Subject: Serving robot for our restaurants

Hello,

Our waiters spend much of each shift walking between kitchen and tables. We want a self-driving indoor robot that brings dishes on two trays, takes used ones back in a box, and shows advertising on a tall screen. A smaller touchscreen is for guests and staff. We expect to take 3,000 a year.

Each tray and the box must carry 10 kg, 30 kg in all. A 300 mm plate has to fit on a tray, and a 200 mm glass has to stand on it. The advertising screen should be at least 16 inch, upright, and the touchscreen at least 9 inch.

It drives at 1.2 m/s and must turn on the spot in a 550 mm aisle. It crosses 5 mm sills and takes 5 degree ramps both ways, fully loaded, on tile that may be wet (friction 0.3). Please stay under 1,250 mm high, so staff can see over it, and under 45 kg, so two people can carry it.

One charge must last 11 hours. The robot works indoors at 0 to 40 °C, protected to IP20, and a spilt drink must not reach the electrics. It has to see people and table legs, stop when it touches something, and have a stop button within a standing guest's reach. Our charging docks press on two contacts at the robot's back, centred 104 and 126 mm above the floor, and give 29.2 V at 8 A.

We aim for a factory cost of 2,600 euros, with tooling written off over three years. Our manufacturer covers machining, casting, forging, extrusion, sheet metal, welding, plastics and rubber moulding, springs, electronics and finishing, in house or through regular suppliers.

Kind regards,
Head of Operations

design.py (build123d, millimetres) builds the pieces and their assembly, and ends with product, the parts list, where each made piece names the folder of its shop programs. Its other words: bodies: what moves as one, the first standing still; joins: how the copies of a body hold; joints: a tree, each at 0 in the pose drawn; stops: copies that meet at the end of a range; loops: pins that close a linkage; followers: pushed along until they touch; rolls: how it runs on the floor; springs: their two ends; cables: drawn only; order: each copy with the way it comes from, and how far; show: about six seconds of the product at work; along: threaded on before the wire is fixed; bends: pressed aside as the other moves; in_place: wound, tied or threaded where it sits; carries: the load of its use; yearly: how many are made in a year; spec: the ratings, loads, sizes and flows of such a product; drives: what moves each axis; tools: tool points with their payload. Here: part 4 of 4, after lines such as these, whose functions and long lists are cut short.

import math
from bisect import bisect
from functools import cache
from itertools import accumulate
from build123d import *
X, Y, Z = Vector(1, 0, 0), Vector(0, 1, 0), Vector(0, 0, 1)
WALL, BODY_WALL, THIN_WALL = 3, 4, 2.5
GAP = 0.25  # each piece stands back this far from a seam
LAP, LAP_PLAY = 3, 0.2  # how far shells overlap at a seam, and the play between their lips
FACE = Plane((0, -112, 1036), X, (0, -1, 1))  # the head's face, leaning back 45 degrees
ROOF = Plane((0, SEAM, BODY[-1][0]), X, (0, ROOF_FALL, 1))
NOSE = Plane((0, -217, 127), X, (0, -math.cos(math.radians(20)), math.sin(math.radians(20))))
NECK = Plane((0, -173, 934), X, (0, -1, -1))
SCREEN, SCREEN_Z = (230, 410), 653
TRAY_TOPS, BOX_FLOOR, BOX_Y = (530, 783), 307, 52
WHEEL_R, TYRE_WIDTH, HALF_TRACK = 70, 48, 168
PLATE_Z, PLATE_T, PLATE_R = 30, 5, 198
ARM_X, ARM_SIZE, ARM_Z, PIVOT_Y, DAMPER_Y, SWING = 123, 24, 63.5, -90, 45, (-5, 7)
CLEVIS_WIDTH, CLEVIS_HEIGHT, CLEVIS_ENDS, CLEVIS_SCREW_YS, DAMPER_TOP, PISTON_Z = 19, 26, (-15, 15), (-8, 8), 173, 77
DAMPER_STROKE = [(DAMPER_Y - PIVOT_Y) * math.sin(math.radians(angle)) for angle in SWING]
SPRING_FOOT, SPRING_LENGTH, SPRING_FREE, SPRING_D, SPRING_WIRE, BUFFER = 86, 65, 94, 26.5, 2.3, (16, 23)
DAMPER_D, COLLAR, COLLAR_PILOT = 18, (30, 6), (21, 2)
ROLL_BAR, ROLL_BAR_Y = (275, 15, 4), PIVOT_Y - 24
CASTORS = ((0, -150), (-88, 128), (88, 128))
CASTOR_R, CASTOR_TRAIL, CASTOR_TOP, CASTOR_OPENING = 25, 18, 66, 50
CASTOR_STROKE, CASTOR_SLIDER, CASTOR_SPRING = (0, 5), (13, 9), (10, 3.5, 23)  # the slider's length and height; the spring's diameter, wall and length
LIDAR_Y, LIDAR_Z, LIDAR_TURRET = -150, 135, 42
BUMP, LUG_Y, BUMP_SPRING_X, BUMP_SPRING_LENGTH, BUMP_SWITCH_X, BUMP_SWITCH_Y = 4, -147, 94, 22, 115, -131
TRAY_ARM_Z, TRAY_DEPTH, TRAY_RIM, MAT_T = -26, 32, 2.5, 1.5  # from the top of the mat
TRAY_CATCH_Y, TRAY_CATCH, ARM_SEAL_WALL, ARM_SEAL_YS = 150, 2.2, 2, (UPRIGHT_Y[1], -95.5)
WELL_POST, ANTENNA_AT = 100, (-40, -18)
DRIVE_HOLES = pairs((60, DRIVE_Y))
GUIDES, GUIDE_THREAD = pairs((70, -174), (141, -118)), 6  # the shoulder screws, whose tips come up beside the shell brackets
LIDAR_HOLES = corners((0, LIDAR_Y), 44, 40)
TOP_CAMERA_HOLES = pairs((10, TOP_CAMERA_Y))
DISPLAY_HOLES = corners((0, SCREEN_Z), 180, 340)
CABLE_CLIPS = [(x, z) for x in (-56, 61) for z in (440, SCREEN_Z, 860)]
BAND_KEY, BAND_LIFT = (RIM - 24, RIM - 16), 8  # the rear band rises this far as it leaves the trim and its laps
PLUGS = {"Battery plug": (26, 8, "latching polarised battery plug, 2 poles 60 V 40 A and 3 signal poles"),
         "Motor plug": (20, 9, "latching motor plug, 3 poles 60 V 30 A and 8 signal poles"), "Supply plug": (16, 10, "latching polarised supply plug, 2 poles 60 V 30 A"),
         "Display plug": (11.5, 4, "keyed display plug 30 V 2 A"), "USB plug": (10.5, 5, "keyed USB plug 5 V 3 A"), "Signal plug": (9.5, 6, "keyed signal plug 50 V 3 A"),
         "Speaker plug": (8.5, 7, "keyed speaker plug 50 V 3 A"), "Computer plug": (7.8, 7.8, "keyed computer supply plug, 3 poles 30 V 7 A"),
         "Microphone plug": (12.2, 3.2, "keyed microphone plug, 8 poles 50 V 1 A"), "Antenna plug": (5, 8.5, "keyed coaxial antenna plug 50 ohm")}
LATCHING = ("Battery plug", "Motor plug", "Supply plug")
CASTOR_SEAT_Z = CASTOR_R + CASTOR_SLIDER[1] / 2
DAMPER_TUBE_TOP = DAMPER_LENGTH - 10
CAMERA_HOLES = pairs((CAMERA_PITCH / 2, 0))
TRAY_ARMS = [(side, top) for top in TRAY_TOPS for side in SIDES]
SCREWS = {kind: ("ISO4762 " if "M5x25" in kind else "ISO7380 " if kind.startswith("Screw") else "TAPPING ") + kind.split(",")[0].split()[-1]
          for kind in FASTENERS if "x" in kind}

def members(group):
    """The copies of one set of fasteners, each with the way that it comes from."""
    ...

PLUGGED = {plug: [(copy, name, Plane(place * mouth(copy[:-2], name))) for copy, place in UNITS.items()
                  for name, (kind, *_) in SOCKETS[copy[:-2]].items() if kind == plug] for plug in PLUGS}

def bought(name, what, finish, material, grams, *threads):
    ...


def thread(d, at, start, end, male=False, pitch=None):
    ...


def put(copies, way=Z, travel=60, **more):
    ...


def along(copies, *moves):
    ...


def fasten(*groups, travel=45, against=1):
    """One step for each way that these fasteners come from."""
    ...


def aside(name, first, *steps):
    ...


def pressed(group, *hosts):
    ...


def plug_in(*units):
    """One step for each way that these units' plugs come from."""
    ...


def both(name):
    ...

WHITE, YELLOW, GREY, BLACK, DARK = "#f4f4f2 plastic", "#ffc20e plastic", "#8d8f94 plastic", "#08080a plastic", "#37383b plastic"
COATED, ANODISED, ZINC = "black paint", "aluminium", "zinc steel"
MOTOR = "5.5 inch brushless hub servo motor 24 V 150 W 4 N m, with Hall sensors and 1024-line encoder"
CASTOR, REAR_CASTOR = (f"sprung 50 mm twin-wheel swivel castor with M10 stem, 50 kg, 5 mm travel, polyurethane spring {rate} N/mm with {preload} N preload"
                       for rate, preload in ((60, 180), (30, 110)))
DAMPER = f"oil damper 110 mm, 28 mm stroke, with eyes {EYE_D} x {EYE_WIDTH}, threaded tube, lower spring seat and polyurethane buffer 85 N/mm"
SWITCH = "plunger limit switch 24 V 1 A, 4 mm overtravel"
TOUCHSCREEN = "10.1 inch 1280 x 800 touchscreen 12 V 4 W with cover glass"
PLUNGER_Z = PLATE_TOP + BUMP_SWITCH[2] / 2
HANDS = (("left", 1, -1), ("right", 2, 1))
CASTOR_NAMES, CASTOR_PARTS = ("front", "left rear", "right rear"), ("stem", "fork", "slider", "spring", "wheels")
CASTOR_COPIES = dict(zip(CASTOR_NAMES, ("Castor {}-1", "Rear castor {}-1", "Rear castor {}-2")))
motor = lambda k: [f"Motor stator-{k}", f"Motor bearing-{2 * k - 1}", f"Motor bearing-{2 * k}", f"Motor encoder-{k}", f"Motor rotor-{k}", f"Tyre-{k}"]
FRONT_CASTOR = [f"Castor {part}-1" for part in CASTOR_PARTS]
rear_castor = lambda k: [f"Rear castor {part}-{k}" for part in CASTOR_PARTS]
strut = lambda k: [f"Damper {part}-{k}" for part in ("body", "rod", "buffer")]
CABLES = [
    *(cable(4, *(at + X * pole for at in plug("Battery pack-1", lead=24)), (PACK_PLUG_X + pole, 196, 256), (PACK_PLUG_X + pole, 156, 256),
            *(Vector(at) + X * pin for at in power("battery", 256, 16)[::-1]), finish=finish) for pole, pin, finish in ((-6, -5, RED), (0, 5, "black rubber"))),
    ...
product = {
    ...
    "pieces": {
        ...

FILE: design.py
        **bought("Motor stator", MOTOR, "copper", "steel", 1250), **bought("Motor bearing", MOTOR, "steel", "steel", 45),
        **bought("Motor encoder", MOTOR, "green plastic", "FR4", 20),
        **bought("Motor rotor", MOTOR, "aluminium", "aluminium", 950), **bought("Tyre", MOTOR, "black rubber", "rubber", 380),
        **bought("Castor stem", CASTOR, ZINC, "steel", 55, thread(10, (0, 0), 0, 17, True)), **bought("Castor fork", CASTOR, ZINC, "zinc", 100),
        **bought("Castor slider", CASTOR, DARK, "acetal", 2), **bought("Castor spring", CASTOR, "#c0281e rubber", "polyurethane rubber", 2),
        **bought("Castor wheels", CASTOR, "#55565a rubber", "rubber", 75),
        **bought("Rear castor stem", REAR_CASTOR, ZINC, "steel", 55, thread(10, (0, 0), 0, 17, True)), **bought("Rear castor fork", REAR_CASTOR, ZINC, "zinc", 100),
        **bought("Rear castor slider", REAR_CASTOR, DARK, "acetal", 2), **bought("Rear castor spring", REAR_CASTOR, "#d9b44a rubber", "polyurethane rubber", 2),
        **bought("Rear castor wheels", REAR_CASTOR, "#55565a rubber", "rubber", 75),
        **bought("Damper body", DAMPER, "blackened steel", "steel", 70, thread(DAMPER_D, (0, 0), DAMPER_TUBE_TOP, DAMPER_TUBE_TOP - 25, True)),
        **bought("Damper rod", DAMPER, "chrome", "steel", 55), **bought("Damper buffer", DAMPER, "#d9b44a rubber", "polyurethane rubber", 5),
        **bought("Bump switch", SWITCH, BLACK, "PBT", 8), **bought("Bump switch plunger", SWITCH, "red plastic", "acetal", 1),
        **bought("Pivot bush", "flanged polymer bush 10 x 12 x 10", DARK, "acetal", 1),
        **bought("Upper damper pin", "grooved clevis pin 6 x 22", ZINC, "steel", 6),
        **bought("Lower damper pin", "grooved clevis pin 6 x 27", ZINC, "steel", 7),
        "Pivot clip": {"bought": "DIN6799 8"}, "Damper clip": {"bought": "DIN6799 5"},
        **bought("Servo drive", "two-channel brushless servo drive 24 V, 15 A a channel, 30 A peak, CAN, quick-stop input",
                 COATED, "aluminium", 450, *(thread(4, (x, 0), 0, 8) for x, y in DRIVE_HOLES)),
        **bought("Battery pack", "LiFePO4 battery pack 25.6 V 25 Ah with 40 A fuse, protection board, thermistor and CAN gauge", "#27364f plastic", "ABS", 5500),
        **bought("Computer", "embedded computer 12 V 15 W with heat sink, fan, Wi-Fi and audio amplifier", COATED, "aluminium", 480),
        **bought("Lidar", "2D lidar scanner 5 V 2 W, 25 m", BLACK, "PC", 150, *(thread(3, (x, y - LIDAR_Y), 0, 6) for x, y in LIDAR_HOLES)),
        **bought("Depth camera", "stereo depth camera 5 V 2 W, USB", DARK, "aluminium", 75, *(thread(3, at, 0, 6) for at in CAMERA_HOLES)),
        **bought("Top camera", "infrared positioning camera 5 V 1 W, USB", BLACK, "aluminium", 20, *(thread(3, (x, 0), 0, 6) for x, y in TOP_CAMERA_HOLES)),
        **bought("Tray camera", "fisheye camera 5 V 0.5 W, USB", BLACK, "PC", 14), **bought("Face camera", "camera module 5 V 0.3 W", DARK, "PC", 1),
        **bought("Advertising display", "18.5 inch 1080 x 1920 LCD display module 12 V 14 W with driver", "#6f9fd8 plastic",
                 "steel", 1600, *(thread(3, (x, z - SCREEN_Z), 0, 6) for x, z in DISPLAY_HOLES)),
        **bought("Head display", TOUCHSCREEN, "#10142e plastic", "steel", 260), **bought("Head glass", TOUCHSCREEN, "clear", "glass", 185),
        **bought("Speaker", "boxed loudspeaker 8 ohm 10 W", BLACK, "ABS", 90),
        **bought("Emergency stop button", "latching emergency stop button 16 mm, two NC contacts 24 V 3 A",
                 "#d3222a plastic", "PA6", 25, thread(16, (0, 0), 0, -12, True)),
        **bought("Power button", "latching power switch 16 mm 36 V 5 A", "stainless steel", "stainless steel", 15, thread(16, (0, 0), 0, -12, True)),
        **bought("Charge socket", "two-pole panel socket 16 mm 30 V 10 A", "chrome", "zinc", 15, thread(16, (0, 0), 0, -11, True)),
        **bought("Task key", "lit touch key 5 V 0.1 W", "#7fb6c4 plastic", "PC", 2), **bought("Antenna", "self-adhesive Wi-Fi antenna", BLACK, "PET", 1),
        **bought("Light strip", "LED light strip 5 V 1 W", "white plastic", "silicone", 4),
        **bought("Well post", "hexagon spacer M4 x 100, male and female", ANODISED, "aluminium", 15,
                 thread(4, (0, 0), 0, -6, True), thread(4, (0, 0), WELL_POST, WELL_POST - 10)),
        **bought("Shoulder screw", "DIN 923 shoulder screw M4 x 6 with nylon locking patch", ZINC, "steel", 3, thread(4, (0, 0), 0, -GUIDE_THREAD, True)),
        **bought("Flange screw", "thread-forming screw for plastics 3.5 x 13 with 9 mm flange head", ZINC, "steel", 1.2, thread(3.5, (0, 0), 0, -13, True, -1.3)),
        **bought("Sealing screw", "button head sealing screw M4 x 8 with O-ring", "stainless steel", "stainless steel", 1.2, thread(4, (0, 0), 0, -8, True)),
        **bought("Terminal screw", "screw M3 x 6 with captive spring washer", ZINC, "steel", 0.6, thread(3, (0, 0), 0, -5.4, True)),
        **bought("Ring terminal", "right-angle crimp ring terminal M3, 20 A", "tin", "copper", 1),
        **bought("Spring pin", "ISO 8752 slotted spring pin 3.5 x 8", "blackened steel", "spring steel", 0.4),
        **{name: piece for kind, (width, thickness, what) in PLUGS.items() for name, piece in
           (bought(kind, what, BLACK, "PA6", 4) if kind in LATCHING else bought(kind, what, "white plastic", "PA6", 1)).items()},
        **bought("Edge guard", "rubber edge trim for 2 mm panels, 320 long", "black rubber", "rubber", 6),
        **bought("Well seal", "self-adhesive closed-cell EPDM foam strip 3 x 3", "black rubber", "foam", 2),
        **bought("Grommet", "oval rubber grommet 32 x 22 for 5 mm panels", "black rubber", "rubber", 3),
        **bought("Cable bush", "push-in rubber cable bush 7 mm", "black rubber", "rubber", 0.3),
        **bought("Cable clip", "self-adhesive flat cable clamp 50 mm", "white plastic", "PA6", 3),
        **bought("Collar lock nut", "thin nut M18 x 1", "chrome", "brass", 8, thread(DAMPER_D, (0, 0), 0, 4)),
        **bought("Panel nut", "panel nut M16 x 1", "chrome", "brass", 3, thread(16, (0, 0), 0, 3)),
        **{kind: {"bought": standard} for kind, standard in SCREWS.items()},
        "Press nut M4": {"bought": "CLINCH M4"}, "Press nut M5": {"bought": "CLINCH M5"},
        "Standoff": {"bought": "STANDOFF M3x12"}, "Castor nut": {"bought": "ISO7040 M10"},
    },
    "bodies": {
        "frame": ["Base plate-1"],
        **{name: copies for hand, k, side in HANDS for name, copies in (
            (f"{hand} arm", [f"Swing arm-{k}", f"Pivot bush-{2 * k - 1}", f"Pivot bush-{2 * k}", f"Axle cap-{k}", *motor(k)[:4],
                             f"Lower damper pin-{k}", f"Damper clip-{k + 2}", *(copy for copy, way in members(f"{hand} cap") + members(f"{hand} nose"))]),
            (f"{hand} wheel", motor(k)[4:]), (f"{hand} damper", [f"Damper body-{k}", f"Spring collar-{k}", f"Collar lock nut-{k}"]),
            (f"{hand} damper rod", strut(k)[1:]), (f"{hand} plunger", [f"Bump switch plunger-{k}"]))},
        **{f"{name} castor {part}": [copy.format(part)] for name, copy in CASTOR_COPIES.items() for part in ("fork", "slider", "wheels")},
        "bumper": ["Bumper-1"],
    },
    "joins": [
        *pressed("left fin", "Left upright-1"), *pressed("right fin", "Right upright-1"), *pressed("foot nuts", "Column foot-1"),
        *(join for k, (side, top) in enumerate(TRAY_ARMS, 1) for join in (
            *pressed(f"arm nuts {k}", f"Tray arm-{k}"), *pressed(f"arm pins {k}", f"Tray arm-{k}", "Left upright-1" if side < 0 else "Right upright-1"),
            [f"Arm seal-{k}", f"Tray arm-{k}", "press"], [f"Tray-{(k + 1) // 2}", f"Tray arm-{k}", "rests"])),
        *(join for hand, k, side in HANDS for join in (
            *pressed(f"{hand} fork pins", f"Pivot fork-{k}", "Base plate-1"), *pressed(f"{hand} foot pins", "Column foot-1", f"{hand.capitalize()} upright-1"))),
        *pressed("deck standoffs", "Deck-1"), *pressed("head standoffs", "Head bracket-1"),
        *pressed("cradle nuts", "Battery cradle-1"), *pressed("rear bracket nuts", "Rear bracket-1"),
        *(join for hand, k, side in HANDS for nuts in ("stay", "flange") for join in pressed(f"{hand} {nuts} nuts", f"{hand.capitalize()} head stay-1")),
        *([f"Pivot bush-{k}", f"Swing arm-{(k + 1) // 2}", "press"] for k in range(1, 5)),
        ["Sensor window-1", "Base front shell-1", "glue"], ["Sensor window-2", "Head bezel-1", "glue"], ["Top window-1", "Head cover-1", "glue"],
        ["Glass tape-1", "Head bezel-1", "glue"], ["Head glass-1", "Glass tape-1", "glue"], ["Face camera-1", "Glass tape-1", "glue"],
        ["Display cover-1", "Display bezel-1", "glue"],
        ["Task key-1", "Head cover-1", "glue"], ["Well seal-1", "Box well-1", "glue"],
        ["Antenna-1", "Head cover-1", "glue"], ["Light strip-1", "Deck-1", "glue"], ["Microphone gasket-1", "Microphone board-1", "glue"],
        *([f"Cable clip-{k + 1}", "Display plate-1", "glue"] for k in range(len(CABLE_CLIPS))),
        ["Grommet-1", "Deck-1", "snap"], ["Grommet-2", "Deck-1", "snap"], ["Cable bush-1", "Deck-1", "press"], ["Edge guard-1", "Rear bracket-1", "snap"],
        # Power plugs latch; the others hold by the friction of their contacts.
        *([f"{kind}-{k}", unit, "snap" if kind in LATCHING else "press"] for kind, plugs in PLUGGED.items() for k, (unit, name, place) in enumerate(plugs, 1)),
        ["Tray mat-1", "Tray-1", "rests"], ["Tray mat-2", "Tray-2", "rests"], ["Collecting box-1", "Box well-1", "rests"],
    ],

    "joints": [
        *(joint for hand, k, side in HANDS for joint in (
            {"name": f"{hand} suspension", "type": "hinge", "on": "frame", "moves": f"{hand} arm",
             "at": [side * ARM_X, PIVOT_Y, ARM_Z], "axis": [1, 0, 0], "range": list(SWING)},
            {"name": f"{hand} wheel", "type": "hinge", "on": f"{hand} arm", "moves": f"{hand} wheel", "at": [side * HALF_TRACK, 0, WHEEL_R], "axis": [1, 0, 0]},
            {"name": f"{hand} damper eye", "type": "hinge", "on": "frame", "moves": f"{hand} damper",
             "at": [side * ARM_X, DAMPER_Y, DAMPER_TOP], "axis": [1, 0, 0]},
            {"name": f"{hand} damper", "type": "slide", "on": f"{hand} damper", "moves": f"{hand} damper rod",
             "at": [side * ARM_X, DAMPER_Y, ARM_Z + PISTON_Z], "axis": [0, 0, 1], "range": DAMPER_STROKE},
            {"name": f"{hand} plunger", "type": "slide", "on": "frame", "moves": f"{hand} plunger",
             "at": [side * BUMP_SWITCH_X, BUMP_SWITCH_Y - 8, PLUNGER_Z], "axis": [0, 1, 0], "range": [0, BUMP + 0.5]})),
        *({"name": f"{name} swivel", "type": "hinge", "on": "frame", "moves": f"{name} castor fork", "at": [x, y, CASTOR_TOP - 20], "axis": [0, 0, 1]}
          for name, (x, y) in zip(CASTOR_NAMES, CASTORS)),
        *({"name": f"{name} travel", "type": "slide", "on": f"{name} castor fork", "moves": f"{name} castor slider",
           "at": [x, y + CASTOR_TRAIL, CASTOR_R], "axis": [0, 0, 1], "range": list(CASTOR_STROKE)} for name, (x, y) in zip(CASTOR_NAMES, CASTORS)),
        *({"name": f"{name} castor", "type": "hinge", "on": f"{name} castor slider", "moves": f"{name} castor wheels", "at": [x, y + CASTOR_TRAIL, CASTOR_R], "axis": [1, 0, 0]}
          for name, (x, y) in zip(CASTOR_NAMES, CASTORS)),
        {"name": "bumper", "type": "slide", "on": "frame", "moves": "bumper", "at": [0, LUG_Y, PLATE_Z - 3], "axis": [0, 1, 0], "range": [0, BUMP]},
    ],
    "loops": [{"between": [f"{hand} arm", f"{hand} damper rod"], "at": [side * ARM_X, DAMPER_Y, ARM_Z], "axis": [1, 0, 0]} for hand, k, side in HANDS],
    "stops": [*({"joint": f"{hand} suspension", "at": end, "between": [f"Damper rod-{k}", f"Damper body-{k}"]}
                for hand, k, side in HANDS for end in SWING),
              *({"joint": f"{name} travel", "at": end, "between": [copy.format("slider"), copy.format("fork")]}
                for name, copy in CASTOR_COPIES.items() for end in CASTOR_STROKE),
              *({"joint": "bumper", "at": at, "between": ["Bumper-1", "Shoulder screw-1"]} for at in (0, BUMP))],
    "followers": [{"joint": f"{hand} plunger", "between": [f"Bump switch plunger-{k}", "Bumper-1"], "toward": -1} for hand, k, side in HANDS],
    "bends": [[f"Damper buffer-{k}", f"Damper body-{k}"] for hand, k, side in HANDS],
    # The coils, with the weight of motors and arms, press each tyre down with about 132 N, so the loaded robot grips either way on a wet 5 degree ramp.
    # More would let the tall body rear on that ramp, and nod when empty. The castors' springs are preloaded to their share of the loaded robot,
    # so it stays level and they give way at joints and sills. The anti-roll bar, 26 N/mm at each wheel in roll, keeps the column upright.
    "springs": [
        *(spring for hand, k, side in HANDS for spring in (
            {"copy": f"Suspension spring-{k}", "from": [f"{hand} damper rod", [side * ARM_X, DAMPER_Y, SPRING_FOOT]],
             "to": [f"{hand} damper", [side * ARM_X, DAMPER_Y, SPRING_FOOT + SPRING_LENGTH]]},
            {"copy": f"Bumper spring-{k}", "from": ["bumper", [side * BUMP_SPRING_X, LUG_Y, PLATE_Z + PLATE_T / 2]],
             "to": ["frame", [side * BUMP_SPRING_X, LUG_Y + BUMP_SPRING_LENGTH, PLATE_Z + PLATE_T / 2]]})),
        *({"copy": copy.format("spring"), "from": [f"{name} castor slider", [x, y + CASTOR_TRAIL, CASTOR_SEAT_Z]],
           "to": [f"{name} castor fork", [x, y + CASTOR_TRAIL, CASTOR_SEAT_Z + CASTOR_SPRING[2]]]} for (name, copy), (x, y) in zip(CASTOR_COPIES.items(), CASTORS)),
        {"copy": "Anti-roll bar-1", "from": ["left arm", [-ARM_X, ROLL_BAR_Y, ARM_Z]], "to": ["right arm", [ARM_X, ROLL_BAR_Y, ARM_Z]]}],
    # 1.2 m/s on a 140 mm tyre is 982 degrees a second.
    "drives": [{"joint": f"{hand} wheel", "by": [f"Motor stator-{k}", f"Motor rotor-{k}"], "rated": 4, "peak": 12, "speed": 982, "brake": False}
               for hand, k, side in HANDS],
    "rolls": {"along": [0, -1, 0], "wheels": [*([f"{hand} wheel", f"Tyre-{k}"] for hand, k, side in HANDS),
                                              ["front castor", "Castor wheels-1"], *([f"{hand} rear castor", f"Rear castor wheels-{k}"] for hand, k, side in HANDS)]},
    "tools": [*({"on": f"Tray-{k}", "at": [0, BOX_Y, z - MAT_T], "payload_kg": 10} for k, z in enumerate(TRAY_TOPS, 1)),
              {"on": "Collecting box-1", "at": [0, BOX_Y, BOX_FLOOR + THIN_WALL], "payload_kg": 10}],
    "carries": [{"on": [copy], "newtons": 98} for copy in ("Tray-1", "Tray-2", "Collecting box-1")],
    "cables": CABLES,
    # Cables are laid and plugged in as their units go in; the steps list only the plugs
    "order": [
        {"put": ["Base plate-1"]},
        put(both("Pivot fork")), *fasten("left fork pins", "right fork pins", travel=12), *fasten("forks"), put(both("Front post")), *fasten("front posts"),
        aside("front castor", "Castor bridge-1", put(FRONT_CASTOR, -Z), *fasten("front castor")), put("@front castor", Z, 80),
        aside("sensors", "Sensor bracket-1", put("Lidar-1"), *fasten("lidar"), put("Depth camera-1", NOSE.z_dir), *fasten("base camera", travel=20),
              *plug_in("Lidar-1", "Depth camera-1")), put("@sensors", Z, 80), *fasten("bridge"),
        aside("cradle", "Battery cradle-1", *fasten("cradle nuts", travel=10), put(both("Rear post")), *fasten("rear posts"), put(rear_castor(1), -Z),
              put(rear_castor(2), -Z), *fasten("rear castors")), put("@cradle", Z, 80), *fasten("cradle"),
        put("Servo drive-1", Z, 120), *fasten("drive"), *plug_in("Servo drive-1"),
        *(step for hand, k, side in HANDS for step in (
            aside(f"{hand} arm", f"Swing arm-{k}", put(f"Pivot bush-{2 * k - 1}", -X, 20), put(f"Pivot bush-{2 * k}", X, 20),
                  aside(f"{hand} strut", strut(k), put(f"Suspension spring-{k}", Z, 100),
                        put(f"Spring collar-{k}", Z, 40), put(f"Collar lock nut-{k}", Z, 30)), put(f"@{hand} strut", Z, 40),
                  put(f"Lower damper pin-{k}", -X * side, 35), put(f"Damper clip-{k + 2}", Y, 15),
                  put(motor(k), Z, 40), put(f"Axle cap-{k}"), *fasten(f"{hand} cap")),
            put(f"@{hand} arm", Z, 120), put(f"Pivot pin-{k}", X * side, 45), put(f"Pivot clip-{k}", Z, 20))),
        put("Anti-roll bar-1", X, 320), *fasten("left nose", "right nose"), put(both("Bumper spring"), -Y, 20),
        *(put([f"Bump switch-{k}", f"Bump switch plunger-{k}"], Z, 30) for k in (1, 2)), *fasten("bump switches", travel=25),
        put("Rear skirt-1", -Z, 50), *fasten("skirt"), put("Anti-tip skid-1", -Z, 15), *fasten("tail"),
        aside("deck", "Deck-1", *fasten("deck standoffs", travel=20, against=-1), put(both("Damper clevis"), -Z),
              *fasten("clevises"), put([*both("Grommet"), "Cable bush-1"], Z, 15), put("Light strip-1", -Z, 10),
              aside("foot", "Column foot-1", *fasten("foot nuts", travel=10)), put("@foot"), *fasten("foot"), put("Ring-1", -Z, 110), *fasten("ring")),
        put("@deck", Z, 70), aside("rear bracket", "Rear bracket-1", *fasten("rear bracket nuts", travel=10), put("Edge guard-1", -Y, 15)),
        put("@rear bracket", Z, 120), *fasten("deck"),
        *(step for hand, k, side in HANDS for step in (put(f"Upper damper pin-{k}", X * side, 25), put(f"Damper clip-{k}", -Z, 15))),
        put(["Power board-1", "Control board-1"]), *fasten("boards"), put("Computer-1", Z, 130), *fasten("computer"),
        *plug_in("Computer-1"), put(both("Speaker bracket"), Z, 100), *fasten("speaker brackets"),
        *(step for hand, k, side in HANDS for step in (
            aside(f"{hand} upright", f"{hand.capitalize()} upright-1", *fasten(f"{hand} fin", travel=10)), put(f"@{hand} upright", X * side, 80))),
        *fasten("left foot pins", "right foot pins", travel=12), *fasten("uprights"),
        put([f"Well post-{k}" for k in range(1, 5)], Z, 20),
        *(step for k, (side, top) in enumerate(TRAY_ARMS, 1) for step in (
            aside(f"tray arm {k}", f"Tray arm-{k}", *fasten(f"arm nuts {k}", travel=10)), put(f"@tray arm {k}", -X * side, 30), *fasten(f"arm pins {k}", travel=12))),
        *fasten("tray arms"), put([f"Arm seal-{k}" for k in range(1, 5)], Y, 290),
        *(step for hand, k, side in HANDS for step in (
            aside(f"{hand} stay", f"{hand.capitalize()} head stay-1", *fasten(f"{hand} stay nuts", f"{hand} flange nuts", travel=10)),
            put(f"@{hand} stay", -X * side, 30))), *fasten("stays"),
        aside("display", "Display plate-1", put("Advertising display-1", -Y), *fasten("display"), put("Depth camera-2", NECK.z_dir, 30), *fasten("neck camera"),
              *plug_in("Advertising display-1", "Depth camera-2"), put([f"Cable clip-{k + 1}" for k in range(len(CABLE_CLIPS))], Y, 20)),
              put("@display", -Y), *fasten("display plate"),
        aside("head frame", "Head bracket-1", *fasten("head standoffs", travel=20, against=-1), put("Top camera-1"), *fasten("top camera"),
              *plug_in("Top camera-1"), put("Microphone board-1"), *fasten("microphones"), put("Microphone gasket-1", Z, 20)),
        put("@head frame", Z, 80), *fasten("head bracket", "shelf"),
        aside("base front", "Base front shell-1", put("Sensor window-1", -NOSE.z_dir, 20), put(both("Shell bracket"), Y, 30), *fasten("base front")),
        put("@base front", -Y, 260), *fasten("shell brackets"), along("Bumper-1", Y * -8, Z * -50), *fasten("guides", travel=20),
        aside("base rear", "Base rear shell-1", put(["Power button-1", "Charge socket-1"], Y), *fasten("rear nuts")),
        put("@base rear", Y, 230), *fasten("base rear"),
        put("Front shell-1", -Y, 260), *fasten("front shell", travel=20),
        put("Display bezel-1", -Y, 80), *fasten("bezel ears"), *fasten("display bezel", travel=20), put("Display cover-1", -Y, 80),
        aside("roof", "Head cover-1", put(["Task key-1", "Emergency stop button-1"], ROOF.z_dir),
              *fasten("stop nut"), put(["Top window-1", "Antenna-1"], -ROOF.z_dir, 10)),
        put("@roof", Z, 100), *fasten("head cover", travel=20),
        aside("face", "Head bezel-1", put("Sensor window-2", -NECK.z_dir, 15)),
        put("@face", -Y, 200), *fasten("head bezel", travel=20),
        aside("screen", ["Head display-1", "Head glass-1"], put("Glass tape-1", -FACE.z_dir, 20), put("Face camera-1", -FACE.z_dir, 10)),
        put("@screen", FACE.z_dir, 30), *plug_in("Head display-1"),
        aside("liner", "Liner-1", put(both("Tray camera"), -Y, 30), *fasten("tray cameras")), put("@liner", Y, 300), *fasten("liner"),
        along("Rear band-1", Z * (BAND_LIFT - 2 * GAP), (0, LAP + 0.4, 2 * GAP), Z * 160, Y * 250), *fasten("band"),
        *(put(f"Speaker grille-{k}", X * side, 40) for hand, k, side in HANDS),
        *(along(step["put"], Vector(step["from"]) * step["travel"], Z * 130, Y * 350)
          for step in (*(put(f"Speaker-{k}", -X * side, 20) for hand, k, side in HANDS), *fasten("speakers", travel=20), *plug_in(*both("Speaker")))),
        aside("well", "Box well-1", {"put": ["Well seal-1"], "in_place": "wound"}),
        along("@well", Z * 38, Y * 350), along([copy for copy, way in members("box well")], Z * 80, Y * 350),
        *(step for k, name in enumerate(("lower", "upper"), 1) for step in (
            aside(f"{name} tray", f"Tray-{k}", put(f"Tray cover-{k}", -Z, 40), *fasten(f"{name} tray")),
            along(f"@{name} tray", Z * (TRAY_CATCH + 0.4), Y * 350), along(f"Tray mat-{k}", Z * 10, Y * 350))),
        along("Collecting box-1", Z * 40, Y * 350), put("Battery pack-1", Y, 270), *fasten("pack"), *plug_in("Battery pack-1"),
        aside("door", "Battery door-1", put(both("Dock contact"), Y, 20), *fasten("contacts", travel=20),
              put(both("Ring terminal"), -Y, 20), *fasten("terminals", travel=20)), put("@door", Y), *fasten("door"),
    ],
    "show": [
        {"light": True, "seconds": 0.5},
        {"move": {"roll": 900}, "seconds": 2.5},
        {"move": {"bumper": BUMP, "left suspension": 3, "right suspension": 3}, "seconds": 0.4},
        {"move": {"bumper": 0, "left suspension": 0, "right suspension": 0}, "seconds": 0.4},
        {"move": {f"{name} swivel": 180 for name in CASTOR_NAMES}, "seconds": 0.6},
        {"move": {"roll": 0}, "seconds": 2},
    ],
    "spec": {"size": [435, 450, 1110], "grams": 38000, "volts": 25.6, "watts": 58, "ip": 20, "run_hours": 11, "celsius": [0, 40], "use": "indoor"},
}
